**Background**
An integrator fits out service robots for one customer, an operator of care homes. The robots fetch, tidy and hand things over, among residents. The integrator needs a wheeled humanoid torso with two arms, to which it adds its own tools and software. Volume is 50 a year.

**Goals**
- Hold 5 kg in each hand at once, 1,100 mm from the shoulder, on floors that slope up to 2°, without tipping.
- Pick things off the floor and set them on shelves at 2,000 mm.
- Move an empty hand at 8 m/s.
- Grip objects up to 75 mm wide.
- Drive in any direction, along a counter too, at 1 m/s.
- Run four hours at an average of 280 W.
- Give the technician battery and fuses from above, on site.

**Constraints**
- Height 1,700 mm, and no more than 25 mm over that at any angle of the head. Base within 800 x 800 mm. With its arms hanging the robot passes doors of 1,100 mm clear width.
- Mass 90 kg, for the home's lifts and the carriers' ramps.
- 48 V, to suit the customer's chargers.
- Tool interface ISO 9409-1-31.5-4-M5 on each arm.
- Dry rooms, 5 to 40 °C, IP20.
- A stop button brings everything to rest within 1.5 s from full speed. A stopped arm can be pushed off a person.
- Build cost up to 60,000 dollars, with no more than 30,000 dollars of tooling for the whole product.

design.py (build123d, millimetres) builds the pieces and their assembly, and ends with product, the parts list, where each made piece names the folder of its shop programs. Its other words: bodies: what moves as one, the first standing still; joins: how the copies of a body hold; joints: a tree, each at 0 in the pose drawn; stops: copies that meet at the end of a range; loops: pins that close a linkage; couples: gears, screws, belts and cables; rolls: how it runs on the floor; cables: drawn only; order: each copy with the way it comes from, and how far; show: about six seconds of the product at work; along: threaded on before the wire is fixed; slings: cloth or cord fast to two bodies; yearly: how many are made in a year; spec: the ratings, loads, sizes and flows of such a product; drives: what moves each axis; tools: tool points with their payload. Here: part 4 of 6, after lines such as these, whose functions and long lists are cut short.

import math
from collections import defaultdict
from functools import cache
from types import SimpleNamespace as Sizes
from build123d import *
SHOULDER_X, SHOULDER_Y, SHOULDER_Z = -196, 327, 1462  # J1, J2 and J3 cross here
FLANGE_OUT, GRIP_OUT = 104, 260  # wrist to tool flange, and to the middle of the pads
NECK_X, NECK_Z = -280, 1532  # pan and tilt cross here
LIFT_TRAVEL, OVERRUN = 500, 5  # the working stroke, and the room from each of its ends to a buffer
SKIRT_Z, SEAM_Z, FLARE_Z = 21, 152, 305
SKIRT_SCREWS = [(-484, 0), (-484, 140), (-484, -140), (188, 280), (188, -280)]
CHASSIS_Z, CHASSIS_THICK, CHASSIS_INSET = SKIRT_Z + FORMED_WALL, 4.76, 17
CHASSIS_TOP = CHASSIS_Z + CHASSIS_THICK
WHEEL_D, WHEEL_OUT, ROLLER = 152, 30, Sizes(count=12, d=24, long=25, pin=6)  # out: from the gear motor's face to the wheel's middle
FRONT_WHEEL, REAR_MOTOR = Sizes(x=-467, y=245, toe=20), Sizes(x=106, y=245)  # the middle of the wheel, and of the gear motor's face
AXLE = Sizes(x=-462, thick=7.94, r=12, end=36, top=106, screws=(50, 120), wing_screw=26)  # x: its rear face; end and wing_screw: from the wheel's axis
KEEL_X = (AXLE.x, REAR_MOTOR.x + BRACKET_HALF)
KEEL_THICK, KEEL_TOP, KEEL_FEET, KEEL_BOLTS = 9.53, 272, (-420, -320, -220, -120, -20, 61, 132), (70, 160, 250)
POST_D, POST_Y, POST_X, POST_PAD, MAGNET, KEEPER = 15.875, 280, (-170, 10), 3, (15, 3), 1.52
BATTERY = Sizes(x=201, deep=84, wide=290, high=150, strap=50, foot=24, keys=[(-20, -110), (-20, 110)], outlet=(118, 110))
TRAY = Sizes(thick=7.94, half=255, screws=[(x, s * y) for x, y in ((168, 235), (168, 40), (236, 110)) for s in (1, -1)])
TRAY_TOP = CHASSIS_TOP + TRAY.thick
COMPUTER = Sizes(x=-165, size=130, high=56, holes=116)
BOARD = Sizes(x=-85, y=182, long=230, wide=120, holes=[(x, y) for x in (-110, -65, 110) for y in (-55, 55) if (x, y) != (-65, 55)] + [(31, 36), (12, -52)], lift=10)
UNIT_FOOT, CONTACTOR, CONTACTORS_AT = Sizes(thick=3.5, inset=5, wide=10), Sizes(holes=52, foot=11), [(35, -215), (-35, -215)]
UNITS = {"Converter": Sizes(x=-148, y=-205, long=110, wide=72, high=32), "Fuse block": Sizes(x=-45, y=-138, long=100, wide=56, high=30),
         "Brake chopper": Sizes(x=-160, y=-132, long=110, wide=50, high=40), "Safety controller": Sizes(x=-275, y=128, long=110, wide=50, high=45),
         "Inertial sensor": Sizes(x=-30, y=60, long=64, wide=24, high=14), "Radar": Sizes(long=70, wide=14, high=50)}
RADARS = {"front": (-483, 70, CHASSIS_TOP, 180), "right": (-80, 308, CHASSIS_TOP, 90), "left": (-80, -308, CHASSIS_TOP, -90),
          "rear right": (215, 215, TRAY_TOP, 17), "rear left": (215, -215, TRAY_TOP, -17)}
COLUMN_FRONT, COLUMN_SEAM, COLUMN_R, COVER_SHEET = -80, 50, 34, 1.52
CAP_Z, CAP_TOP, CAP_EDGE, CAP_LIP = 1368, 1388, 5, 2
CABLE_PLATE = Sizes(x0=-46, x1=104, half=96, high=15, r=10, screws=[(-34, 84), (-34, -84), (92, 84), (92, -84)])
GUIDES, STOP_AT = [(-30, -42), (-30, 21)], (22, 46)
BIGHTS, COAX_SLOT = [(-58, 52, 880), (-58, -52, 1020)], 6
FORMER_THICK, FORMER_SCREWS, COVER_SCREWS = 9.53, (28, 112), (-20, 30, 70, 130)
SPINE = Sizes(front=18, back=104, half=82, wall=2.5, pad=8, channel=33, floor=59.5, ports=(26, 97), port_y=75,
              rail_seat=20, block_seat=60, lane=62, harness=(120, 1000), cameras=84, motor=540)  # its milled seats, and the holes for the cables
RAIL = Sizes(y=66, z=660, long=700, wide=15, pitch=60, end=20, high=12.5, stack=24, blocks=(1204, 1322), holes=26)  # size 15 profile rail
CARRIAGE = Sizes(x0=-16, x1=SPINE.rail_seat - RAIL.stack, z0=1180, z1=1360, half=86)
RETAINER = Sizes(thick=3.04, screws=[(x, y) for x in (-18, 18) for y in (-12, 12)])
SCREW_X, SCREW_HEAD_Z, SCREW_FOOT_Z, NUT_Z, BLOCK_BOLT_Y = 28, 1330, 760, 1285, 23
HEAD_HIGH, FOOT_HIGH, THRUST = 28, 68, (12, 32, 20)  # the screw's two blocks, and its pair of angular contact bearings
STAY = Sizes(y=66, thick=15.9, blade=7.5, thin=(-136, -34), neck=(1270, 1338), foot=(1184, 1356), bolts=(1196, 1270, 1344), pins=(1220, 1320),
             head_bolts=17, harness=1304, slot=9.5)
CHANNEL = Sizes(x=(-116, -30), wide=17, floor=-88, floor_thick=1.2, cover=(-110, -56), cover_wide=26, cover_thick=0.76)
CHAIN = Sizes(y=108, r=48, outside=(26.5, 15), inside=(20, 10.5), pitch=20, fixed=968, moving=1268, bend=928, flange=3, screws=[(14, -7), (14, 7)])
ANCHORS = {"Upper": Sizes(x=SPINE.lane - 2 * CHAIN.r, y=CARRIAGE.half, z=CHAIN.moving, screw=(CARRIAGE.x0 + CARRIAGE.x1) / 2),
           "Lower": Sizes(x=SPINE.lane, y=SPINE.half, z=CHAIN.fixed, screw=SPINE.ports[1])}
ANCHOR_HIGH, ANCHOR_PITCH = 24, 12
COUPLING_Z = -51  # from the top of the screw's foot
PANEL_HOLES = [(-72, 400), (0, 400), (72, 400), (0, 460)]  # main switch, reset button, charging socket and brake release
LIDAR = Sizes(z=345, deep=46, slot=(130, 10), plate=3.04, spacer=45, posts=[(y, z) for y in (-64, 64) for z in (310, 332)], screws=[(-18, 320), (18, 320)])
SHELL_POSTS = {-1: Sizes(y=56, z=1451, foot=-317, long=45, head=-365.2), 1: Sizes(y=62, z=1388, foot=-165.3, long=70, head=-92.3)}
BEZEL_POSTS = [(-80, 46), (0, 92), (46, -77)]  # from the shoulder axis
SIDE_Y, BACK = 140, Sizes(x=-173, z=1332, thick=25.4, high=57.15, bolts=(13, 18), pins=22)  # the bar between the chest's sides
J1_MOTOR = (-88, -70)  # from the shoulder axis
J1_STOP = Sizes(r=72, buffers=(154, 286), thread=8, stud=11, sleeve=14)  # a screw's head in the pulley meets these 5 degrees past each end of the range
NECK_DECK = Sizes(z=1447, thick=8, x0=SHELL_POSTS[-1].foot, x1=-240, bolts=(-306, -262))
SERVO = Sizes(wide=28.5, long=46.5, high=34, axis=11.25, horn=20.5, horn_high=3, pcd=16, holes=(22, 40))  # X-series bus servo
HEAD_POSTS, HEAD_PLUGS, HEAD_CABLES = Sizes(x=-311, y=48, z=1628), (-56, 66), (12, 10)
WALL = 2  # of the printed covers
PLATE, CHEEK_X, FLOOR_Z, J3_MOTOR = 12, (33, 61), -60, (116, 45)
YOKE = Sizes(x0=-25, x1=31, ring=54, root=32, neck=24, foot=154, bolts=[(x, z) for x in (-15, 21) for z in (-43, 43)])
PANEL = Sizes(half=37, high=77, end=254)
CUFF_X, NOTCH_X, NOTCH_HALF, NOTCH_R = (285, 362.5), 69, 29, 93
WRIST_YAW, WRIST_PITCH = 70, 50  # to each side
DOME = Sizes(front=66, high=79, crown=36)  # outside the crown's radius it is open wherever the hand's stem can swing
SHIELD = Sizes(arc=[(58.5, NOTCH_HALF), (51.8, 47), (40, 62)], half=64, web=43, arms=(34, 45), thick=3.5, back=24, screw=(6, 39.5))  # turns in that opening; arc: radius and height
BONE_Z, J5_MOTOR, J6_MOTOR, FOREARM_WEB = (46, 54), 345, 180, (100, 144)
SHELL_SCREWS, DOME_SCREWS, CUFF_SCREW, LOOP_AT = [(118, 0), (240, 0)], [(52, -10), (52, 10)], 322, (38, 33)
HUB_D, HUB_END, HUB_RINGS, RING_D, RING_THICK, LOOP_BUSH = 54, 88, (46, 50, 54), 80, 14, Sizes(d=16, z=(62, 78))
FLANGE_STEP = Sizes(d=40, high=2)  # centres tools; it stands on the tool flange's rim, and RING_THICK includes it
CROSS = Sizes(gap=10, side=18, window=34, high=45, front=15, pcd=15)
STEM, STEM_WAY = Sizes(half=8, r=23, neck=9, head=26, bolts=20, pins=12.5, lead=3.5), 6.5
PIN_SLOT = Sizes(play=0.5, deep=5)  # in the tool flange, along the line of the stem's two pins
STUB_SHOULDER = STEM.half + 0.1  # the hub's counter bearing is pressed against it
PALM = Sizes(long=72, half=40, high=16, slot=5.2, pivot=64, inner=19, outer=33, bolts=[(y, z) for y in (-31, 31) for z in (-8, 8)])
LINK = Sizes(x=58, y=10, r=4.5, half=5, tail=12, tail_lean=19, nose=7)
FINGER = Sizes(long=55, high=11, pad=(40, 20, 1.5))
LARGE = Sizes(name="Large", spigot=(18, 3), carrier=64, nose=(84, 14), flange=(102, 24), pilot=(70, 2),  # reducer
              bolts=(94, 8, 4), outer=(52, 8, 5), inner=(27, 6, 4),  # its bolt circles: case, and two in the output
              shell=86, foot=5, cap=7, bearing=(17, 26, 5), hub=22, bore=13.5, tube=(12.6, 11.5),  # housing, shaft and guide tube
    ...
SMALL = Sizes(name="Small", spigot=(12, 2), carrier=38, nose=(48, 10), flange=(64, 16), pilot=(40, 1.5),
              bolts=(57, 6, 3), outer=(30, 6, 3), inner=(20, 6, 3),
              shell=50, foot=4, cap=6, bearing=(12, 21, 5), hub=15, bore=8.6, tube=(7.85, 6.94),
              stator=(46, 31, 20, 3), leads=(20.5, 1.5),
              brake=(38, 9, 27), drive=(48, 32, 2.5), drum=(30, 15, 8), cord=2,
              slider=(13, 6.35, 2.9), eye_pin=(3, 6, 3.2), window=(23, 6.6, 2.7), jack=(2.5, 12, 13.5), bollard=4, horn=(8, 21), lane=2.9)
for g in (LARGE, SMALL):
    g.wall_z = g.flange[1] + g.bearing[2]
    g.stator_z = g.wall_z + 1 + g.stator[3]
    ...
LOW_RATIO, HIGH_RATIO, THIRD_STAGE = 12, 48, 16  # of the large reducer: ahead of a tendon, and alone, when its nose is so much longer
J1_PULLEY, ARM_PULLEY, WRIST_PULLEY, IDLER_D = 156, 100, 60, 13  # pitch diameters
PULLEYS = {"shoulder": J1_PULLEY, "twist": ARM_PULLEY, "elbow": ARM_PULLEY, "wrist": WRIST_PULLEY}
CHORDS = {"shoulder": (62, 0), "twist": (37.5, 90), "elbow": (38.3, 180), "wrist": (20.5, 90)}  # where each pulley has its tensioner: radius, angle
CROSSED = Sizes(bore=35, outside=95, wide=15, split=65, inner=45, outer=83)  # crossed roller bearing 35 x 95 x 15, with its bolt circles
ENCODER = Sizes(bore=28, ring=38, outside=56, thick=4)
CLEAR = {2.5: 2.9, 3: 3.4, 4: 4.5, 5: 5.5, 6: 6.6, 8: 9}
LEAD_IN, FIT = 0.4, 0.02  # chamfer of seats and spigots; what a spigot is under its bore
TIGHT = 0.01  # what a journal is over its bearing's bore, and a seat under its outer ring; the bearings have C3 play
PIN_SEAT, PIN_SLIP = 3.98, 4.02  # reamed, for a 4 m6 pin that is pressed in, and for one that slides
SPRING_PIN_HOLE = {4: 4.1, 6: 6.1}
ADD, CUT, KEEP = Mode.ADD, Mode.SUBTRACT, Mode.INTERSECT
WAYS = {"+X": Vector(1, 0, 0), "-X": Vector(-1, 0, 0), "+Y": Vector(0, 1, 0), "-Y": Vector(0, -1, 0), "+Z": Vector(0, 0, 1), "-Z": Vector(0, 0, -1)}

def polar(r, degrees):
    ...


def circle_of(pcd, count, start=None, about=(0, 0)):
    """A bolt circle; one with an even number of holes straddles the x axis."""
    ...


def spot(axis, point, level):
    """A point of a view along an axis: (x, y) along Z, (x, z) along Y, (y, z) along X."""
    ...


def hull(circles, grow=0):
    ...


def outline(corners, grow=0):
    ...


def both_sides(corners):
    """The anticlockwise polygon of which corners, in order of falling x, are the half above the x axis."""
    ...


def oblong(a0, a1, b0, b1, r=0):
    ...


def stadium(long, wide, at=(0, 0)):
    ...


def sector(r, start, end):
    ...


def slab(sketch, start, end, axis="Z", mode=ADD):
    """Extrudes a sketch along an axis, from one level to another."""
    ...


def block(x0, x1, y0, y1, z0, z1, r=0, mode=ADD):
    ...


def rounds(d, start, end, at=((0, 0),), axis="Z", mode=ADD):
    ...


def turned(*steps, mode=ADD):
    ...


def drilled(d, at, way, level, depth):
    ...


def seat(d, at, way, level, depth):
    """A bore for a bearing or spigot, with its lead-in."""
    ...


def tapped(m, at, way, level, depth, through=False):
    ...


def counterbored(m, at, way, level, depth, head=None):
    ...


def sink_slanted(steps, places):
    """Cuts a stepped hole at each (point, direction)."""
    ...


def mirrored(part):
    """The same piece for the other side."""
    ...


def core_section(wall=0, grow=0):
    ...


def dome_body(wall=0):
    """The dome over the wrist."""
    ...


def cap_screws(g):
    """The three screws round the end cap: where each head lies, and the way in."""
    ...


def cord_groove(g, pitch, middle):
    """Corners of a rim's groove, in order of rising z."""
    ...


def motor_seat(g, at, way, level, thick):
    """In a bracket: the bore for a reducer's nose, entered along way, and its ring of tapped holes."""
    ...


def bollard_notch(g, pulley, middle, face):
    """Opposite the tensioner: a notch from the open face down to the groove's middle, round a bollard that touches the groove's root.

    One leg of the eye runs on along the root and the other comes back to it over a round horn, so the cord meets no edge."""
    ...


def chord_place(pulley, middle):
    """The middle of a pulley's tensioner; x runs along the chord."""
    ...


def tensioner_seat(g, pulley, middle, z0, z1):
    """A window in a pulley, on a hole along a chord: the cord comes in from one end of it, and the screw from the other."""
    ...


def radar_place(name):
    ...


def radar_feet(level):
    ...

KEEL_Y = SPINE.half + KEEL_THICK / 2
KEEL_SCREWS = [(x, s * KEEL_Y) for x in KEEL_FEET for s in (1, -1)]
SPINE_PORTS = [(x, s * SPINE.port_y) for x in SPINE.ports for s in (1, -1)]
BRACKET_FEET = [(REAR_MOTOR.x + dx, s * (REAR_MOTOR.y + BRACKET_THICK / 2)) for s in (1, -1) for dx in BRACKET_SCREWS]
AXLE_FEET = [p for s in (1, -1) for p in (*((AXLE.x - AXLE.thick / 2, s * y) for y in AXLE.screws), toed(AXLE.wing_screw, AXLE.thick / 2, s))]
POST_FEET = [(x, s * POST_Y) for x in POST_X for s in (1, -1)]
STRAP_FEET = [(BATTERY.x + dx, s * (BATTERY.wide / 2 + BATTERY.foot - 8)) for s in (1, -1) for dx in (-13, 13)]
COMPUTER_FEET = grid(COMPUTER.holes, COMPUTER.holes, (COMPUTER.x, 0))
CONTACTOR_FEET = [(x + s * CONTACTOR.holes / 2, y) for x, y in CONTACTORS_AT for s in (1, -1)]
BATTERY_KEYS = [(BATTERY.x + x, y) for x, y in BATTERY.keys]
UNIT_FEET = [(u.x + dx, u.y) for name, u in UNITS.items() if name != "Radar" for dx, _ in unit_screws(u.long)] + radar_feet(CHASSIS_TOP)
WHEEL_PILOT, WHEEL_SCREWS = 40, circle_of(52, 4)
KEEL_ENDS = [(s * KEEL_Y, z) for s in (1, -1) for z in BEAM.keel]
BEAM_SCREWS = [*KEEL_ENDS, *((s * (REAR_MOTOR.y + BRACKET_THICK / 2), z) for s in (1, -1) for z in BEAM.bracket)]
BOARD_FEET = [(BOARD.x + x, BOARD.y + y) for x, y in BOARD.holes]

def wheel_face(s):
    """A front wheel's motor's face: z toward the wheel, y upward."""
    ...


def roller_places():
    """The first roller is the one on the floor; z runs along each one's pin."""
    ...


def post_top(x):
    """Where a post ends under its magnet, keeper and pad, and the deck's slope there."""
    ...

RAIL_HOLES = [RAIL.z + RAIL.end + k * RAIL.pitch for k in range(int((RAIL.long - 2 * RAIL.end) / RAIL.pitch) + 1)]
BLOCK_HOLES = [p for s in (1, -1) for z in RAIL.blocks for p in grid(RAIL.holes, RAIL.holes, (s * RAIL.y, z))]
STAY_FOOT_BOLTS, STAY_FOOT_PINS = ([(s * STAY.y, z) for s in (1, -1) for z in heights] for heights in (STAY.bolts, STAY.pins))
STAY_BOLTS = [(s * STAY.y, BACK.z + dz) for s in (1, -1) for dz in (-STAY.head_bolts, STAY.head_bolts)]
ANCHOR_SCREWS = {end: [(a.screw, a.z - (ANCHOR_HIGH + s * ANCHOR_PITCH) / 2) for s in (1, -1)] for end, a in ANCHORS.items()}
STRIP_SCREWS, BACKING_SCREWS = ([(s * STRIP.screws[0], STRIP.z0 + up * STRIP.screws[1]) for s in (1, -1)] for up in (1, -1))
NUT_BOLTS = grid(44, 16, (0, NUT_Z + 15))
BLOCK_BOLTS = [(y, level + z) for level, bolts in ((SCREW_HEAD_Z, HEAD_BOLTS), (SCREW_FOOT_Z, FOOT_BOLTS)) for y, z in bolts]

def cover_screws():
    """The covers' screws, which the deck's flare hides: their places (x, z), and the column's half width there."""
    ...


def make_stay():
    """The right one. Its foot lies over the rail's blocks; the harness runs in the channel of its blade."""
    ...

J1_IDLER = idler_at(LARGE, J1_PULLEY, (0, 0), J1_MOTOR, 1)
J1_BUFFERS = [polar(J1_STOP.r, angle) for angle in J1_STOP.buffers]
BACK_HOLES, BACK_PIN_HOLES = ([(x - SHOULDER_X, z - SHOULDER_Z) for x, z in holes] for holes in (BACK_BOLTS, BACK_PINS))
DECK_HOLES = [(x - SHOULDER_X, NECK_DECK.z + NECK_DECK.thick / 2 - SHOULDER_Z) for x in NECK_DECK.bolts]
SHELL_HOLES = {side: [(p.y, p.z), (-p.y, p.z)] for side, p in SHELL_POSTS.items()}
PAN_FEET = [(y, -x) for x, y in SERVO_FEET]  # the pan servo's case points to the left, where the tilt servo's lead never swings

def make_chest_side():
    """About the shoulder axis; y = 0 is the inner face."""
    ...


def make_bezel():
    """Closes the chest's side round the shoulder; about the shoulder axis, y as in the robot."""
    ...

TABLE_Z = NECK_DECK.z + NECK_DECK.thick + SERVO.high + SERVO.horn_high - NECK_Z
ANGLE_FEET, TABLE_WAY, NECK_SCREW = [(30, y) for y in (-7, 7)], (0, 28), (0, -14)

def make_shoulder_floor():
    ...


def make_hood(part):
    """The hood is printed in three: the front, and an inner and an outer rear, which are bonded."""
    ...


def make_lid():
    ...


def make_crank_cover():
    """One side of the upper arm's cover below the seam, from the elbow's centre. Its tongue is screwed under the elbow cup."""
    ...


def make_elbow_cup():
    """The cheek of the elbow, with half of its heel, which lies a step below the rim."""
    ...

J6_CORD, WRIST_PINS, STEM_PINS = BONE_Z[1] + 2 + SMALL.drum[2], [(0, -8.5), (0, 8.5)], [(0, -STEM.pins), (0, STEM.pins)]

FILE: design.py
def make_dome(loop=0):
    """Half of the wrist's dome; the lower ones have a hole on the side (1 or -1) where the cable loop leaves."""
    with BuildPart() as dome:
        add(dome_body())
        block(-100, NOTCH_X - 0.4, -100, 100, NOTCH_HALF, 100, mode=KEEP)
        add(dome_body(WALL) & Solid.make_box(200, 200, 200, Plane((NOTCH_X - 202.4, -100, 0))), mode=CUT)
        slab(core_section(WALL), NOTCH_X - 3, NOTCH_X, "X", CUT)
        block(NOTCH_X - 3, NOTCH_X, 4 - PANEL.half, PANEL.half - 4, 0, PANEL.high - 7, mode=CUT)
        rounds(10, BONE_Z[1], DOME.high - 1.5, DOME_SCREWS)
        counterbored(3, DOME_SCREWS, "-Z", DOME.high, 30, head=DOME.high - BONE_Z[1] - 2)
        sweep_of_stem = [(0, 0, 1), *((*polar(150, 180 + a), 1) for a in (-WRIST_YAW, 0, WRIST_YAW))]
        opening = hull(sweep_of_stem, STEM.half + 0.5) - Face(Wire.make_circle(DOME.crown))
        slab(opening, 0, 100, mode=CUT)  # the hand's stem swings in this opening
        if loop:
            rounds(LOOP_BUSH.d, 50, 100, [(LOOP_AT[0], loop * LOOP_AT[1])], mode=CUT)
    return dome.part


def make_wrist_shield():
    """Turns with the cross just inside the dome, and fills its opening on both sides of the stem"""
    s, side = SHIELD, CROSS.side
    with BuildPart() as shield:
        with BuildSketch(Plane.XZ.rotated((0, 0, 180 - s.half))):
            with BuildLine():
                inside = [(r - WALL, z) for r, z in s.arc]
                ThreePointArc(*s.arc)
                ThreePointArc(*inside)
                Line(s.arc[0], inside[0])
                Line(s.arc[-1], inside[-1])
            make_face()
        revolve(axis=Axis.Z, revolution_arc=2 * s.half)
        slab(sector(s.arc[1][0] + 1.5, 180 - s.half, 180 + s.half), s.web - WALL, s.web)
        block(-30, s.back + s.thick, -side - s.thick, side + s.thick, *s.arms, 4)
        block(-40, s.back, -side, side, *s.arms, mode=CUT)
        block(-100, 0, -STEM.half - 1.5, STEM.half + 1.5, 0, 100, mode=CUT)
        rounds(CLEAR[3], -side - s.thick, side + s.thick, [s.screw], "Y", CUT)
    return shield.part


def make_wrist_cross():
    """Turns about the upright axis between the bones, and holds the hub motor and its counter bearing."""
    c = CROSS
    with BuildPart() as cross:
        # cut back in front, where the stem swings
        upper = [(0, 0, 33), (c.front + 3, c.high - 3, 3), (3 - c.front, c.high - 3, 3), (-c.front - 7, c.window, -7)]
        slab(hull([*upper, upper[0], *((x, -z, r) for x, z, r in upper[:0:-1])]), -c.side, c.side, "Y")
        slab(oblong(-c.gap, c.gap, -c.window, c.window, 5), -50, 50, "X", CUT)
        for s in (1, -1):
            motor_seat(SMALL, (0, 0), "-Y" if s > 0 else "+Y", s * c.side, c.side - c.gap)
            seat(25 + 2 * FIT, [(0, 0)], "-Z" if s > 0 else "+Z", s * c.high, 1.5)
            tapped(4, circle_of(c.pcd, 4), "-Z" if s > 0 else "+Z", s * (c.high - 1.5), c.high - 1.5 - c.window, through=True)
            tapped(3, [(SHIELD.screw[0], k * SHIELD.screw[1]) for k in (1, -1)], "-Y" if s > 0 else "+Y", s * c.side, 6.5)
        drilled(SPRING_PIN_HOLE[4], WRIST_PINS, "-Z", c.high - 1.5, c.high - 1.5 - c.window)
    return cross.part


def wrist_pivot():
    """Corners of a wrist pivot, from its axis to the shoulder on the bearing."""
    return [(0, CROSS.high - 1.5), (25 + TIGHT, CROSS.high - 1.5, LEAD_IN), (25 + TIGHT, BONE_Z[1] + 0.05), (ENCODER.bore - 0.04, BONE_Z[1] + 0.05)]


def make_wrist_pulley():
    with BuildPart() as pulley:
        rim, middle = WRIST_PULLEY + SMALL.cord, J6_CORD
        turned(*wrist_pivot(), (ENCODER.bore - 0.04, middle - 4), (rim, middle - 4), *cord_groove(SMALL, WRIST_PULLEY, middle), (rim, middle + 4),
               (0, middle + 4))
        counterbored(4, circle_of(CROSS.pcd, 4), "-Z", middle + 4, 30, head=middle + 4 - 60)
        drilled(SPRING_PIN_HOLE[4], WRIST_PINS, "+Z", CROSS.high - 1.5, 6)
        drilled(8, [polar(20, a) for a in (-10, 190)], "-Z", middle + 4, 8)
        tensioner_seat(SMALL, "wrist", middle, middle - 4, middle + 4)
        bollard_notch(SMALL, "wrist", middle, middle + 4)
    return pulley.part


def make_wrist_pivot():
    with BuildPart() as pivot:
        turned(*wrist_pivot(), (ENCODER.bore - 0.04, 60, LEAD_IN), (0, 60))
        drilled(CLEAR[4], circle_of(CROSS.pcd, 4), "-Z", 60, 20)
    return pivot.part


def make_hub_stub():
    """The hub opposite the J7 motor; z points outward from the wrist's centre."""
    with BuildPart() as stub:
        g, low = SMALL, CROSS.side
        turned((19, STEM.half - 7), (25 + TIGHT, STEM.half - 7, LEAD_IN), (25 + TIGHT, STUB_SHOULDER), (ENCODER.bore, STUB_SHOULDER),
               (ENCODER.bore, CROSS.gap), (g.nose[0] - FIT, CROSS.gap, LEAD_IN), (g.nose[0] - FIT, low), (g.flange[0], low),
               (g.flange[0], low + 10, LEAD_IN), (g.shell, low + 10), (g.shell, 48, LEAD_IN), (45, 48), (45, CROSS.gap + 4), (19, CROSS.gap + 4))
        drilled(CLEAR[3], circle_of(*g.bolts[:2]), "+Z", low, 10)
    return stub.part


def make_hub_cover():
    with BuildPart() as cover:
        bore = SMALL.shell + 0.1
        rings = [corner for z in HUB_RINGS for corner in ((HUB_D + 3, z), (HUB_D + 1.6, z), (HUB_D + 1.6, z + 2), (HUB_D + 3, z + 2))]
        turned((bore, 36, LEAD_IN), (HUB_D + 3, 36), *rings, (HUB_D + 3, 58, 0.6), (HUB_D, 58), (HUB_D, HUB_END - 2, 1.5), (20, HUB_END - 2), (20, HUB_END, 0.6),
               (0, HUB_END), (0, HUB_END - 3.5), (bore, HUB_END - 3.5))
        sink_slanted([(3, 0), (3, 4)], [(Vector(0, s * (HUB_D + 3) / 2, 42), Vector(0, -s, 0)) for s in (1, -1)])  # M3 set screws
    return cover.part


def make_stem():
    s, end = STEM, FLANGE_OUT - RING_THICK
    with BuildPart() as stem:
        side = [(-28.7, s.neck + 7, -7), (-end + 17, s.neck + 7, -7), (-end + 8, s.head - 2, 2), (-end + 2, s.head - 2, 2)]
        slab(hull([(0, 0, s.r), *side, *((x, -z, r) for x, z, r in side[::-1])]), -s.half, s.half, "Y")
        seat(37 + FIT, [(0, 0)], "+Y", -s.half, 7.5)  # the counter bearing's outer ring floats here, greased; the reducer locates the stem
        seat(SMALL.spigot[0], [(0, 0)], "-Y", s.half, 2 * s.half)
        counterbored(3, circle_of(*SMALL.outer[:2]), "+Y", -s.half + 7, 2 * s.half, head=3.5)
        tapped(4, [(0, -s.bolts), (0, s.bolts)], "+X", -end, 10, through=True)
        drilled(PIN_SEAT, STEM_PINS, "+X", -end, 7)
        drilled(STEM_WAY, [(s.lead, 0)], "+X", -end, end + s.r)  # the lead to the hub motor; it is drilled from both ends
    return stem.part


def flange_sockets():
    """Where the cable loop may enter the tool flange's rim, and the way in."""
    return [(Vector(*polar(RING_D / 2, a), (RING_THICK - FLANGE_STEP.high) / 2), -Vector(*polar(1, a))) for a in (248, 292)]


def make_tool_flange():
    """ISO 9409-1-31.5-4-M5 at z = RING_THICK; y is upward."""
    with BuildPart() as flange:
        rim, step = RING_THICK - FLANGE_STEP.high, FLANGE_STEP.d - FIT
        turned((17, 0), (RING_D, 0, 2), (RING_D, rim, 1), (step, rim), (step, RING_THICK, LEAD_IN), (20, RING_THICK, LEAD_IN), (20, RING_THICK - 4),
               (17, RING_THICK - 4))
        tapped(5, circle_of(31.5, 4), "-Z", RING_THICK, RING_THICK, through=True)
        drilled(5.01, [(15.75, 0)], "-Z", RING_THICK, 6)  # dowel hole H7
        counterbored(4, [(0, -STEM.bolts), (0, STEM.bolts)], "-Z", RING_THICK, RING_THICK, head=4.5 + FLANGE_STEP.high)  # the heads lie below the rim
        counterbored(4, PALM.bolts, "+Z", 0, RING_THICK)
        drilled(PIN_SLIP, STEM_PINS[:1], "+Z", 0, PIN_SLOT.deep)  # one of the stem's pins centres the flange
        slab(hull([(0, STEM.pins + s * PIN_SLOT.play, PIN_SLIP / 2) for s in SIDES]), 0, PIN_SLOT.deep, mode=CUT)  # the other only clocks it
        sink_slanted([(8, -1), (8, 10), (4.5, 11.05), (4.5, RING_D / 2 - 6)], flange_sockets())
    return flange.part


# ================================================================ grippers, from the tool flange
PALM_PINS = [(-PALM.pivot, s * y) for s in (1, -1) for y in (PALM.inner, PALM.outer)]
TAIL = (LINK.tail * math.sin(math.radians(LINK.tail_lean)), -LINK.tail * math.cos(math.radians(LINK.tail_lean)))
ACTUATOR = Sizes(d=24, wide=52, long=44, rod=46)  # motor and drive lie on each side of its screw


def make_palm():
    p = PALM
    with BuildPart() as palm:
        slab(outline(both_sides([(FLANGE_STEP.high, 35, 2), (-30, 35, 20), (-48, p.half, 20), (-p.long, p.half, 6), (-p.long, 12, 3), (8 - p.long, 8, 5)])), -p.high, p.high)
        block(-100, 22 - p.long, -50, 50, -p.slot, p.slot, mode=CUT)
        slab(stadium(ACTUATOR.wide + 0.1, ACTUATOR.d + 0.1), -ACTUATOR.long, FLANGE_STEP.high, "X", CUT)
        rounds(FLANGE_STEP.d + 0.1, -0.1, FLANGE_STEP.high, axis="X", mode=CUT)  # clears the flange's step; the palm stands on the rim
        drilled(20, [(0, 0)], "-X", 0, p.long)
        rounds(PIN_SEAT, -p.high, p.high, PALM_PINS, mode=CUT)
        tapped(4, p.bolts, "-X", FLANGE_STEP.high, 10)
        tapped(3, [(-20, 0)], "-Z", p.high, 5, through=True)
    return palm.part


def make_actuator():
    with BuildPart() as actuator:
        slab(stadium(ACTUATOR.wide, ACTUATOR.d), 0, ACTUATOR.long)
        chamfer(actuator.edges().group_by(Axis.Z)[-1], 0.8)
        turned((0, -3), (20 - FIT, -3, 0.5), (20 - FIT, 0), (0, 0))
        drilled(6.1, [(0, 0)], "-Z", ACTUATOR.long, 30)
    return actuator.part


def make_actuator_rod():
    with BuildPart() as rod:
        turned((0, 16), (6, 16), (6, ACTUATOR.rod), (4, ACTUATOR.rod), (4, ACTUATOR.rod + 6, 0.4), (0, ACTUATOR.rod + 6))
    return rod.part


def make_spool():
    """Screwed on the actuator's rod with thread lock; the tails of both cranks ride in its groove."""
    middle, half = PALM.pivot - TAIL[0], LINK.nose / 2 + 0.03
    with BuildPart() as spool:
        turned((0, ACTUATOR.rod), (10, ACTUATOR.rod, LEAD_IN), (10, middle - half - 3), (19, middle - half - 3, LEAD_IN), (19, middle - half),
               (6, middle - half), (6, middle + half), (19, middle + half), (19, middle + half + 3, LEAD_IN), (0, middle + half + 3))
        tapped(4, [(0, 0)], "+Z", ACTUATOR.rod, 7)
    return spool.part


def make_link(tail=False):
    """A finger's link, from its pivot in the palm; the inner one is a crank, with a tail."""
    with BuildPart() as link:
        slab(hull([(0, 0, LINK.r), (-LINK.x, -LINK.y, LINK.r)]), -LINK.half, LINK.half)
        if tail:
            slab(hull([(0, 0, 2.6), (*TAIL, 2.6)]), -LINK.half, LINK.half)
            rounds(LINK.nose, -LINK.half, LINK.half, [TAIL])
        rounds(4.1, -LINK.half, LINK.half, [(0, 0), (-LINK.x, -LINK.y)], mode=CUT)
    return link.part


def make_finger():
    """From its pin on the crank."""
    apart = PALM.outer - PALM.inner
    with BuildPart() as finger:
        slab(outline([(5, -LINK.r, 3), (5, apart + 5, 4), (-9, apart + 5, 5), (-20, 6, 12), (-FINGER.long, 2.5, 3), (-FINGER.long, -LINK.r, 1)]), -FINGER.high,
             FINGER.high)
        block(-6, 10, -10, 30, -PALM.slot, PALM.slot, mode=CUT)
        rounds(PIN_SEAT, -FINGER.high, FINGER.high, [(0, 0), (0, apart)], mode=CUT)
    return finger.part


def make_pad():
    with BuildPart() as pad:
        block(-FINGER.pad[0] / 2, FINGER.pad[0] / 2, -FINGER.pad[1] / 2, FINGER.pad[1] / 2, 0, FINGER.pad[2], 3)
    return pad.part


# ================================================================ mirrored pieces
def make_left_chest_side():
    return mirrored(make_chest_side())


def make_left_stay():
    return mirrored(make_stay())


def make_left_bezel():
    return mirrored(make_bezel())


def make_left_shoulder_floor():
    return mirrored(make_shoulder_floor())


def make_left_hood(part):
    return mirrored(make_hood(part))


def make_left_lid():
    return mirrored(make_lid())


def make_left_crank_cover():
    return mirrored(make_crank_cover())


def make_left_elbow_cup():
    return mirrored(make_elbow_cup())


# ================================================================ assembly
PLACES, BODIES, MOTORS = defaultdict(list), defaultdict(list), {}
JOINS, JOINTS, COUPLES, LOOPS, DRIVES, TOOLS, STOPS, WHEELS, SLINGS, CORD_ENDS, STAY_DOWELS = ([] for _ in range(11))
SIDES = {1: "right", -1: "left"}
HOME, OVER = Location(), Rot(180, 0, 0)
ON_ABS = "nylon patch"  # locks the screws that touch ABS, which liquid thread lock would crack


def vector(way):
    return WAYS[way] if isinstance(way, str) else Vector(way)


def facing(point, way, x=None):
    """A place whose z points along a way; its x lies along X, or along Y if z does."""
    z = vector(way)
    return Plane(point, x_dir=vector(x or ("+Y" if abs(z.X) > 0.999 else "+X")), z_dir=z).location


def outward(s):
    return "+Y" if s > 0 else "-Y"


def numbers(v):
    return [round(c, 4) + 0.0 for c in v]


class Bench:
    """Steps of assembly, in the order of work. Places and ways are given in the bench's own frame."""

    def __init__(self, frame, body, steps):
        self.frame, self.body, self.steps = frame, body, steps

    def aside(self, at=HOME, body=None):
        """A new bench, for a group that is built aside."""
        return Bench(self.frame * at, body or self.body, [])

    def here(self, at=HOME, body=None):
        """The same bench, seen from another place."""
        return Bench(self.frame * at, body or self.body, self.steps)

    def point(self, *p):
        return numbers((self.frame * Pos(*p)).position)

    def at(self, *p):
        """A point for a cable, with the body that carries it."""
        return self.body, (self.frame * Pos(*p)).position

    def way(self, way):
        return numbers((self.frame * Pos(vector(way))).position - self.frame.position)

    def copy(self, piece, at=HOME, body=None):
        PLACES[piece].append(self.frame * at)
        BODIES[body or self.body].append(f"{piece}-{len(PLACES[piece])}")
        return BODIES[body or self.body][-1]

    def step(self, copies, source, travel):
        self.steps.append({"put": copies, "from": self.way(source), "travel": travel} if self.steps else {"put": copies})
        return copies

    def put(self, piece, at=HOME, source="+Z", travel=60, body=None, **joins):
        """One copy, from the side source; glue=other (or press, snap) joins it to a copy that is there."""
        copy = self.step([self.copy(piece, at, body)], source, travel)[0]
        JOINS.extend([copy, other, kind] for kind, other in joins.items())
        return copy

    def hook(self, piece, at, moves):
        """One copy that goes in by several moves, which are listed from its place outward."""
        self.steps.append({"put": [self.copy(piece, at)], "path": [self.way(move) for move in moves]})

    def unit(self, pieces, at, source="+Z", travel=60):
        """The parts (piece, body) of one bought unit."""
        return self.step([self.copy(piece, at, body) for piece, body in pieces], source, travel)

    def bearing(self, name, at, source, inner, outer, travel=40):
        return self.unit([(f"Bearing {name} inner ring", inner), (f"Bearing {name} outer ring", outer)], at, source, travel)

    def screws(self, size, points, way, level, body=None, sunk=0, lock="thread lock"):
        """Screws that point along a way, with their heads bearing at a level."""
        length = float(size.split("x")[-1])
        size += "" if size.startswith("Tapping") else f", {lock}"
        return self.step([self.copy(size, facing(spot(way, p, level), -WAYS[way]), body) for p in points], -WAYS[way], length + sunk + 4)

    def fit(self, name, bench, source="+Z", travel=60):
        self.steps.append({"group": name, "steps": bench.steps})
        self.steps.append({"put": ["@" + name], "from": self.way(source), "travel": travel} if len(self.steps) > 1 else {"put": ["@" + name]})

    def joint(self, name, on, moves, at, axis, span=None, kind="hinge"):
        JOINTS.append({"name": name, "type": kind, "on": on, "moves": moves, "at": self.point(*at), "axis": self.way(axis),
                       **({"range": list(span)} if span else {})})


def press(*pairs):
    JOINS.extend([a, b, "press"] for a, b in pairs)


def gear_motor(parent, name, g, ratio, at, output, travel=130, drum=None, board=None):
    """Builds a gear motor aside and screws it into its seat. A drum goes on the output unless that drives a link (output) directly."""
    bench, n, rotor, direct = parent.aside(at), g.name, f"{name} rotor", bool(output)
    MOTORS[name] = Sizes(at=bench.at, g=g)
    size, output = "6803" if g is LARGE else "6801", output or f"{name} drum"
    housing = bench.put(f"{n} motor housing")
    front = bench.bearing(size, Pos(0, 0, g.flange[1]), "+Z", rotor, None, g.shell_z)
    stator = bench.put(f"{n} stator", glue=housing)
    shaft = bench.put(f"{n} rotor shaft", travel=90, body=rotor)
    magnets = bench.put(f"{n} rotor", travel=70, body=rotor, glue=shaft)
    rear = bench.bearing(size, Pos(0, 0, g.cap_z), "+Z", rotor, None)
    cap = bench.put(f"{n} motor cap", travel=40)
    press((front[0], shaft), (front[1], housing), (rear[0], shaft), (rear[1], cap))
    for p, way in cap_screws(g):
        bench.put("Countersunk screw M2.5x6, thread lock", facing(p + way * 0.2, -way, "+Z"), -way, 10)
    JOINS.append([bench.unit([(f"{n} brake", None), (f"{n} brake disc", rotor)], HOME, travel=30)[1], shaft, "glue"])
    bench.put(f"{n} motor encoder ring", Pos(0, 0, g.drive_z), travel=20, body=rotor, glue=shaft)
    board = bench.put(board or f"{n} servo drive", travel=30)
    bench.screws("Cap screw M3x25" if g is LARGE else "Cap screw M2.5x16", circle_of(g.drive[1], 3), "-Z", g.drive_z + 3)
    _, carrier, sun = bench.unit([(f"Reducer {n.lower()} {ratio} {part}", body) for part, body in (("case", None), ("output", output), ("sun", rotor))], HOME,
                                 "-Z", 30)
    JOINS.append([sun, shaft, "glue"])
    tube = bench.put("Long guide tube" if ratio == HIGH_RATIO else f"{n} guide tube", travel=130, body=output, glue=carrier)
    bench.put(f"{n} output encoder ring", Pos(0, 0, g.drive_z + 4), travel=20, body=output, glue=tube)
    if not direct:
        drum = bench.put(drum or f"{n} drum", OVER, "-Z", 20, output)
        bench.screws(f"Cap screw M{g.inner[2]}x{4 * g.inner[2]}", circle_of(*g.inner[:2]), "+Z", -2 * g.inner[2], output, sunk=g.drum[1] - 2 * g.inner[2])
        bench.joint(output, bench.body, output, (0, 0, 0), "+Z")
    bench.joint(rotor, bench.body, rotor, (0, 0, 0), "+Z")
    COUPLES.append({"follows": rotor, "drive": name if direct else output, "ratio": ratio, "between": [sun, carrier], "unit": True})
    parent.fit(f"{name} motor", bench, Plane(at).z_dir, travel)
    parent.here(at).screws("Cap screw M4x25" if g is LARGE else "Cap screw M3x16", circle_of(*g.bolts[:2]), "-Z", g.flange[1] + g.foot,
                           sunk=g.tail_z - g.flange[1])
    return Sizes(by=[stator, magnets], drum=drum, g=g, at=at, board=board)


def drive(name, motor, ratio, speed):
    """Rates an arm's joint from its motor and its whole ratio. The motor keeps its rated torque to a little over half of the top speed."""
    rated, peak = (3, 5.5) if motor.g is LARGE else (0.6, 1.2)
    DRIVES.append({"joint": name, "by": motor.by, "rated": round(0.9 * rated * ratio), "peak": round(0.9 * peak * ratio), "speed": speed, "brake": True})


def tendon(bench, name, piece, joint, motor, normal, drum, pulley, body=None):
    """Winds a tendon round a pulley and a drum."""
    copy = bench.copy(piece, facing(joint, normal, Vector(motor) - Vector(joint)), body)
    bench.steps.append({"put": [copy], "in_place": "wound"})
    COUPLES.append({"follows": f"{name} drum", "drive": name, "between": [drum, pulley], "belt": copy})


def tensioner(bench, g, pulley, middle, sense):
    """Into a pulley, about its own origin; sense is 1 where the cord comes round to it anticlockwise."""
    chord, (m, length, head) = bench.here(chord_place(pulley, middle) * Rot(0, 0, 90 + 90 * sense)), g.jack
    clevis, (d, long, edge) = chord.aside(), g.eye_pin
    slider = clevis.put(f"{g.name} tensioner")
    clevis.put(f"Pin {d}x{long}", Pos(edge - g.slider[0] / 2, 0, -long / 2), travel=long + 2, press=slider)
    chord.fit(f"{bench.body} tensioner", clevis, "+Z", 12)
    chord.screws(f"Cap screw M{m}x{length}", [(0, 0)], "-X", head, sunk=30)
    CORD_ENDS.append((g.cord, chord.at(edge - d / 2 - g.slider[0] / 2, 0, 0), chord.at(-math.sqrt((PULLEYS[pulley] / 2) ** 2 - CHORDS[pulley][0] ** 2), 0, 0)))


def spring_pins(bench, d, length, points, way, level, first):
    """Drives pins along a way into a piece, until their rear ends stand at a level."""
    pins = bench.step([bench.copy(f"Spring pin {d}x{length}", facing(spot(way, p, level), way)) for p in points], -WAYS[way], length + 2)
    press(*((pin, first) for pin in pins))
    return pins


def crossed_bearing(bench, at, inner):
    """Puts a crossed roller bearing into its pocket and screws its outer ring down."""
    ring = bench.here(at)
    ring.unit([("Crossed roller inner ring", inner), ("Crossed roller outer ring", None)], HOME, "-Z", 30)
    ring.screws("Cap screw M4x16", circle_of(CROSSED.outer, 8), "+Z", 4.5, sunk=5)
    return ring


def joint_encoder(bench, at, source, ring_on, ring_body, head_on, head_body):
    bench.put("Joint encoder ring", at, source, 20, ring_body, glue=ring_on)
    bench.put("Joint encoder head", at, source, 20, head_body, glue=head_on)

# ---------------------------------------------------------------- base and column
def wheel_unit(bench, name, toed_in):
    """A gear motor and its wheel, about the motor's face. Going ahead, a toed wheel turns at a third of the rear ones' speed, and runs on its lowest roller."""
    motor = bench.unit([("Wheel motor", None), ("Wheel motor shaft", name)], HOME, "-Z", 70)
    bench.screws("Cap screw M5x16", WHEEL_SCREWS, "-Z", AXLE.thick, sunk=6)
    bodies = [f"{name} roller {k + 1}" if toed_in else name for k in range(ROLLER.count)]
    _, *rollers = bench.step([bench.copy("Wheel hub", HOME, name), *(bench.copy("Wheel roller", at, body) for at, body in zip(roller_places(), bodies))], "+Z", 40)
    bench.screws("Button screw M5x16", [(0, 0)], "-Z", WHEEL_OUT + 11, name)
    bench.joint(name, "base", name, (0, 0, WHEEL_OUT), "+Z")
    for at, body in zip(roller_places(), bodies if toed_in else ()):
        bench.here(at).joint(body, name, body, (0, 0, 0), "+Z")
    WHEELS.append([bodies[0], rollers[0]] if toed_in else [name, *rollers])
    DRIVES.append({"joint": name, "by": motor, "rated": 12, "peak": 24, "speed": 900, "brake": True})


def harness_bushings(robot, spine, z):
    for s in SIDES:
        robot.put("Bushing 24", facing((SPINE.lane, s * SPINE.half, z), outward(s)), outward(s), 16, snap=spine)


def fit_anchors(bench, end):
    a = ANCHORS[end]
    for s in SIDES:
        bench.put(f"{end} chain anchor", Pos(a.x, s * CHAIN.y, a.z - ANCHOR_HIGH / 2) * (HOME if s > 0 else OVER), outward(s), 20)
        bench.screws("Cap screw M4x16", ANCHOR_SCREWS[end], outward(-s), s * (a.y + 8), lock=ON_ABS)


def hang_chains(bench, end):
    a = ANCHORS[end]
    bench.screws("Tapping screw 2.9x16", [(a.x + x, s * CHAIN.y + y) for s in SIDES for x, y in CHAIN.screws], "-Z", a.z + CHAIN.flange)


def build_base(robot):
    chassis = robot.put("Chassis", Pos(0, 0, CHASSIS_Z))
    spine = robot.put("Spine")
    robot.screws("Cap screw M6x16", SPINE_PORTS, "+Z", CHASSIS_Z)
    for z in (SPINE.cameras, SPINE.motor):
        robot.put("Bushing 16", facing((SPINE.floor, 0, z), "-X"), "-X", 10, snap=spine)
    harness_bushings(robot, spine, SPINE.harness[0])
    for s in SIDES:
        robot.put("Keel", facing((0, s * KEEL_Y + KEEL_THICK / 2, 0), "-Y"), outward(s))
        robot.screws("Cap screw M6x20", [(x, z) for x in SPINE.ports for z in KEEL_BOLTS], outward(-s), s * (SPINE.half + KEEL_THICK))
    robot.screws("Cap screw M5x16", KEEL_SCREWS, "+Z", CHASSIS_Z)
    axle = robot.aside()
    axle.put("Axle plate")
    for s in SIDES:
        wheel_unit(axle.here(wheel_face(s).location), f"front {SIDES[s]} wheel", True)
        corner = robot.aside(facing((REAR_MOTOR.x, s * REAR_MOTOR.y, WHEEL_D / 2), outward(s), (-s, 0, 0)))
        corner.put("Wheel bracket")
        wheel_unit(corner, f"rear {SIDES[s]} wheel", False)
        robot.fit(f"rear {SIDES[s]} wheel", corner, "+Z", 160)
    robot.fit("front axle", axle, "+Z", 160)
    robot.screws("Cap screw M6x16", BRACKET_FEET, "+Z", CHASSIS_Z)
    robot.screws("Cap screw M4x12", AXLE_FEET, "+Z", CHASSIS_Z)
    robot.screws("Cap screw M5x16", KEEL_ENDS, "+X", AXLE.x - AXLE.thick)
    robot.put("Cross beam", facing((KEEL_X[1], 0, 0), "+X", "+Y"), "+X", 20)
    robot.screws("Countersunk screw M5x20", BEAM_SCREWS, "-X", KEEL_X[1] + KEEL_THICK)
    robot.put("Battery tray", Pos(0, 0, CHASSIS_TOP), "+X", 100)
    robot.screws("Countersunk screw M5x10", TRAY.screws, "+Z", CHASSIS_Z)
    # Battery and electric units are all screwed down from above. The heads of two screws in the pack's own inserts key it in the tray.
    pack = robot.aside()
    pack.put("Battery", Pos(BATTERY.x, 0, TRAY_TOP))
    pack.screws("Cap screw M5x8", BATTERY_KEYS, "+Z", TRAY_TOP, lock=ON_ABS)
    robot.fit("battery", pack)
    robot.put("Battery strap", Pos(BATTERY.x, 0, TRAY_TOP), travel=160)
    robot.screws("Cap screw M4x8", STRAP_FEET, "-Z", TRAY_TOP + COVER_SHEET)
    for piece, x, y in (("Computer", COMPUTER.x, 0), *(("Contactor", *at) for at in CONTACTORS_AT), *((name, u.x, u.y) for name, u in UNITS.items() if name != "Radar")):
        robot.put(piece, Pos(x, y, CHASSIS_TOP), travel=120)
    robot.step([robot.copy("Radar", radar_place(name)) for name in RADARS], "+Z", 120)
    for feet, level in (([*COMPUTER_FEET, *UNIT_FEET], CHASSIS_TOP), (radar_feet(TRAY_TOP), TRAY_TOP)):
        robot.screws("Cap screw M4x8", feet, "-Z", level + UNIT_FOOT.thick, sunk=50, lock=ON_ABS)
    robot.screws("Cap screw M4x16", CONTACTOR_FEET, "-Z", CHASSIS_TOP + CONTACTOR.foot)
    pads = []
    for x, y in POST_FEET:
        (top, slope), piece = post_top(x), "Front deck post" if x == POST_X[0] else "Rear deck post"
        post = robot.put(piece, Pos(x, y, CHASSIS_TOP))
        end = robot.here(Pos(x, y, top) * Rot(0, -slope, 0))
        magnet = end.put("Magnet 15x3", glue=post)
        keeper = end.put("Keeper", Pos(0, 0, MAGNET[1]), magnet=magnet)
        pads.append(end.put("Post pad", Pos(0, 0, MAGNET[1] + KEEPER), glue=keeper))
    robot.screws("Cap screw M5x12", POST_FEET, "+Z", CHASSIS_Z)
    robot.step([robot.copy("Spacer M3x10", Pos(x, y, CHASSIS_TOP)) for x, y in BOARD_FEET], "+Z", 20)
    robot.put("Power board", Pos(BOARD.x, BOARD.y, CHASSIS_TOP + BOARD.lift))
    robot.screws("Cap screw M3x8", BOARD_FEET, "-Z", CHASSIS_TOP + BOARD.lift + 1.6)
    robot.put("Former", Pos(0, 0, KEEL_TOP), travel=1150)
    robot.screws("Cap screw M5x20", [(x, s * KEEL_Y) for x in FORMER_SCREWS for s in SIDES], "-Z", KEEL_TOP + FORMER_THICK)
    harness_bushings(robot, spine, SPINE.harness[1])
    fit_anchors(robot, "Lower")
    for s in SIDES:
        chain = robot.copy("Energy chain", Pos(0, s * CHAIN.y, 0))
        robot.steps.append({"put": [chain], "in_place": "threaded"})
        SLINGS.append([chain, "base", "chest"])
    hang_chains(robot, "Lower")
    robot.step([robot.copy(f"Spacer M3x{LIDAR.spacer}", facing((SPINE.front, y, z), "-X")) for y, z in LIDAR.posts], "-X", 20)
    scanner, x = robot.aside(), SPINE.front - LIDAR.spacer
    scanner.put("Lidar plate")
    scanner.put("Lidar", Pos(x - LIDAR.plate, 0, LIDAR.z), "-X", 20)
    scanner.screws("Cap screw M3x8", LIDAR.screws, "-X", x)
    robot.fit("lidar", scanner, "-X", 40)
    robot.screws("Cap screw M3x8", LIDAR.posts, "+X", x - LIDAR.plate)
    return pads


def build_lift(robot):
    for s in SIDES:
        robot.put("Rail", Pos(SPINE.rail_seat, s * RAIL.y, RAIL.z), "-X")
        robot.screws("Cap screw M4x16", [(s * RAIL.y, z) for z in RAIL_HOLES], "+X", SPINE.rail_seat - RAIL.high + 5.3, sunk=6)
    bench, spins, top = robot.aside(Pos(SCREW_X, 0, 0)), "lift screw", SCREW_HEAD_Z + HEAD_HIGH
    screw, nut = bench.step([bench.copy("Ball screw", HOME, spins), bench.copy("Ball nut", Pos(0, 0, NUT_Z), "chest")], "+Z", 0)
    bench.put("Nut block", Pos(0, 0, NUT_Z), travel=90, body="chest")
    bench.screws("Cap screw M5x20", circle_of(38, 4), "+Z", NUT_Z - 10, "chest")
    buffers = [bench.put("Buffer", Pos(0, 0, SCREW_HEAD_Z - 10)), bench.put("Buffer", Pos(0, 0, SCREW_FOOT_Z), "-Z")]
    head = bench.put("Screw head", Pos(0, 0, SCREW_HEAD_Z), glue=buffers[0])
    upper = bench.unit([("Thrust pair inner rings", spins), ("Thrust pair outer rings", None)], Pos(0, 0, top - THRUST[2]), travel=40)
    bench.put("Lock nut", Pos(0, 0, top), travel=20, body=spins)
    bench.put("Bearing retainer", Pos(0, 0, top), travel=20)
    bench.screws("Cap screw M4x10", RETAINER.screws, "-Z", top + RETAINER.thick)
    foot = bench.put("Screw foot", Pos(0, 0, SCREW_FOOT_Z), "-Z", glue=buffers[1])
    lower = bench.bearing("6001", Pos(0, 0, SCREW_FOOT_Z - 18), "-Z", spins, None, 60)
    press((upper[0], screw), (upper[1], head), (lower[0], screw))
    coupling = bench.put("Coupling", Pos(0, 0, SCREW_FOOT_Z + COUPLING_Z), "-Z", body=spins, clamp=screw)
    motor = bench.unit([("Lift motor", None), ("Lift motor shaft", spins)], Pos(0, 0, SCREW_FOOT_Z - FOOT_HIGH), "-Z", 40)
    JOINS.append([coupling, motor[1], "clamp"])
    bench.screws("Cap screw M5x16", circle_of(70, 4), "+Z", SCREW_FOOT_Z - FOOT_HIGH - 7)
    robot.fit("lift drive", bench, "-X", 100)
    robot.screws("Cap screw M6x60", BLOCK_BOLTS, "+X", SCREW_X - 20, sunk=10)
    ends = (OVERRUN, -LIFT_TRAVEL - OVERRUN)
    robot.joint("lift", "base", "chest", (SPINE.rail_seat, 0, NUT_Z), "+Z", ends[::-1], "slide")
    robot.joint(spins, "base", spins, (SCREW_X, 0, NUT_Z), "+Z")
    COUPLES.append({"follows": spins, "drive": "lift", "ratio": -360 / 5, "between": [screw, nut], "unit": True})
    STOPS.extend({"joint": "lift", "at": at, "between": [nut, buffer]} for at, buffer in zip(ends, buffers))
    DRIVES.append({"joint": "lift", "by": motor, "rated": 1400, "peak": 4000, "speed": 250, "brake": True})


def fit_carriage(robot):
    """The carriage, with its stays and blocks, slides on to the rails from above once the covers and the deck are on."""
    bench = robot.aside(body="chest")
    carriage = bench.put("Carriage")
    for s in SIDES:
        pins = spring_pins(bench, 6, 24, [(s * STAY.y, z) for z in STAY.pins], "-X", CARRIAGE.x1, carriage)
        stay = bench.put(f"{SIDES[s].title()} stay", source="-X", travel=20)
        press(*((pin, stay) for pin in pins))
        bench.put("Stay cover", Pos(0, s * (STAY.y + (STAY.thick - CHANNEL.cover_thick) / 2), 0), outward(s), 10, glue=stay)
        STAY_DOWELS.extend(spring_pins(bench, 6, 24, [(s * STAY.y, BACK.z)], "+X", BACK.x + BACK.thick / 2 - 12, stay))
    bench.screws("Cap screw M6x16", STAY_FOOT_BOLTS, "-X", CARRIAGE.x1 - 6.5, sunk=7)
    bench.step([bench.copy("Rail block", Pos(SPINE.rail_seat, s * RAIL.y, z)) for s in SIDES for z in RAIL.blocks], "+X", 20)
    bench.screws("Cap screw M4x12", BLOCK_HOLES, "+X", CARRIAGE.x0 + 5, sunk=5)
    fit_anchors(bench, "Upper")
    robot.fit("carriage", bench, "+Z", 220)
    hang_chains(robot.here(body="chest"), "Upper")  # from above, while the column is open
    robot.screws("Cap screw M5x16", NUT_BOLTS, "+X", CARRIAGE.x0 + 5.5, "chest", 6)


def close_base(robot, pads):
    """The deck pulls off its four magnets and slides up the column with the bumpers; that lays battery, fuses and computer open."""
    front = robot.put("Front column cover", source="-X", travel=160)
    robot.put("Rear column cover", source="+X", travel=170)
    places, half = cover_screws()
    for s in SIDES:
        robot.screws("Button screw M4x10", places, outward(-s), s * half)
    deck = robot.put("Deck", travel=1250)
    JOINS.extend([deck, pad, "glue"] for pad in pads)
    for piece, (y, z) in zip(("Main switch", "Reset button", "Charging socket", "Release button"), PANEL_HOLES):
        robot.put(piece, facing((COLUMN_FRONT, y, z), "-X"), "-X", 40, snap=front)
    robot.put("Skirt", source="-Z", travel=160)
    robot.screws("Button screw M4x8", SKIRT_SCREWS, "+Z", SKIRT_Z, lock=ON_ABS)
    for s in SIDES:
        robot.put(f"{SIDES[s].title()} bumper", source=outward(s), travel=360, glue=deck)
    robot.put("Backing plate", travel=680)
    robot.screws("Button screw M4x8", BACKING_SCREWS, "+X", COLUMN_FRONT)
    fit_carriage(robot)
    robot.put("Service strip", travel=660)
    robot.screws("Button screw M4x8", STRIP_SCREWS, "+X", COLUMN_FRONT)
    bench = robot.aside()
    cap = bench.put("Column cap")
    for (x, y, _), d in zip(BIGHTS, HEAD_CABLES):
        bench.put(f"Cable bush {d}", Pos(x, y, CAP_Z) * OVER, "-Z", 20, press=cap)
    robot.fit("column cap", bench)
    robot.screws("Cap screw M6x20", SPINE_PORTS, "-Z", CAP_TOP - 10, sunk=10)
    bench, top = robot.aside(Pos(0, 0, CAP_TOP)), CABLE_PLATE.high
    plate = bench.put("Cable plate")
    for x, y in GUIDES:
        bench.put("Cable guide", Pos(x, y, top), press=plate)
    bench.put("Stop button", Pos(*STOP_AT, top))
    bench.put("Stop button nut", Pos(*STOP_AT, top - 9), "-Z")
    robot.fit("cable plate", bench)
    robot.screws("Cap screw M4x16", CABLE_PLATE.screws, "-Z", CAP_TOP + top - 7, sunk=7)


# ---------------------------------------------------------------- chest and head
def build_shoulder_drive(chest, s, plate):
    """On a side plate of the chest: the J1 drive, the yoke and the bezel."""
    side, name = SIDES[s], f"{SIDES[s]} shoulder pitch"
    bench, yoke = chest.here(Pos(SHOULDER_X, s * SIDE_Y, SHOULDER_Z)), f"{SIDES[s]} yoke"
    face, cord = s * (PLATE + CROSSED.wide - 6), s * (PLATE + CROSSED.wide + 0.5)
    ring = crossed_bearing(bench, facing((0, face, 0), outward(-s)), yoke)
    motor = gear_motor(bench, name, LARGE, LOW_RATIO, facing((J1_MOTOR[0], s * LARGE.nose[1], J1_MOTOR[1]), outward(-s), "-X"), None, 50)
    bench.put("Large idler", facing((J1_IDLER[0], s * PLATE, J1_IDLER[1]), outward(s)), outward(s), 20)
    bench.step([bench.copy("Stop buffer", facing((x, s * PLATE, z), outward(s))) for x, z in J1_BUFFERS], outward(s), 15)
    hub = bench.aside(facing((0, face, 0), outward(s)), yoke)
    pulley = hub.put("Shoulder pulley")
    tensioner(hub, LARGE, "shoulder", 6.5, s)
    hub.put("Yoke", facing((0, 0, PLATE + YOKE.foot), "-Y"), "+Z", 20)
    hub.screws("Cap screw M6x16", YOKE.bolts, "+Z", 7.5, sunk=7)
    hub.screws("Cap screw M5x8", [(0, -s * J1_STOP.r)], "+Z", 1)
    bench.fit(yoke, hub, outward(s), 40)
    ring.screws("Cap screw M4x20", circle_of(CROSSED.inner, 8), "-Z", CROSSED.wide - 4.5, yoke, 12)
    joint_encoder(bench, facing((0, s * 0.5, 0), outward(s)), outward(-s), pulley, yoke, plate, None)
    tendon(bench, name, "Shoulder tendon", (0, cord, 0), (J1_MOTOR[0], cord, J1_MOTOR[1]), "-Y", motor.drum, pulley)
    bench.put(f"{side.title()} bezel", Pos(0, -s * SIDE_Y, 0), outward(s), 260)
    bench.screws("Tapping screw 2.9x19", BEZEL_POSTS, outward(s), 0)
    bench.joint(name, "chest", yoke, (0, face, 0), "+Y", (-50, 150))
    drive(name, motor, LOW_RATIO * J1_PULLEY / LARGE.drum[0], 540)


def fit_shell(bench, side):
    post, way = SHELL_POSTS[side], "+X" if side > 0 else "-X"
    bench.step([bench.copy(f"Spacer M3x{post.long}", facing((post.foot, y, z), way)) for y, z in SHELL_HOLES[side]], way, 20)
    shell = bench.put("Rear chest shell" if side > 0 else "Front chest shell", source=way, travel=180)
    bench.screws("Button screw M3x8", SHELL_HOLES[side], "-X" if side > 0 else "+X", post.head, lock=ON_ABS)
    return shell


def build_chest(robot):
    chest = robot.aside(body="chest")
    back = chest.put("Chest back")
    neck = chest.aside(Pos(NECK_X, 0, NECK_Z))
    neck.put("Neck deck", Pos(-NECK_X, 0, NECK_DECK.z - NECK_Z))
    servo = neck.unit([("Head servo", None), ("Head servo horns", "neck")], Pos(0, 0, NECK_DECK.z + NECK_DECK.thick - NECK_Z) * Rot(0, 0, -90), travel=20)
    neck.screws("Cap screw M2.5x12", PAN_FEET, "+Z", NECK_DECK.z - NECK_Z)
    table = neck.put("Turntable", travel=20, body="neck")
    neck.screws("Countersunk screw M2.5x6", circle_of(SERVO.pcd, 4), "-Z", TABLE_Z + 4, "neck")
    neck.put("Bushing 8", Pos(*TABLE_WAY, TABLE_Z + 4), travel=10, body="neck", snap=table)
    neck.joint("head pan", "chest", "neck", (0, 0, 0), "+Z", (-90, 90))
    DRIVES.append({"joint": "head pan", "by": servo, "rated": 2, "peak": 4, "speed": 180})
    sides = {s: chest.here(Pos(SHOULDER_X, s * SIDE_Y, SHOULDER_Z)) for s in SIDES}
    plates = {s: sides[s].put(f"{SIDES[s].title()} chest side", source=outward(s)) for s in SIDES}
    chest.fit("neck deck", neck, "+Z", 130)
    for s in SIDES:
        press(*((pin, back) for pin in spring_pins(sides[s], 6, 24, BACK_PIN_HOLES, outward(-s), s * PLATE, plates[s])))
        sides[s].screws("Cap screw M6x25", BACK_HOLES, outward(-s), s * PLATE)
        sides[s].screws("Cap screw M4x20", DECK_HOLES, outward(-s), s * PLATE)
    for s in SIDES:
        build_shoulder_drive(chest, s, plates[s])
    shell = fit_shell(chest, 1)
    chest.put("Neck gusset", source="-Z", travel=12, glue=shell)
    bench = robot.here(body="chest")
    bench.fit("chest", chest, "-X", 120)
    press(*((pin, back) for pin in STAY_DOWELS))
    bench.screws("Cap screw M8x40", STAY_BOLTS, "+X", BACK.x - BACK.thick / 2)
    build_head(robot)
    fit_shell(bench, -1)
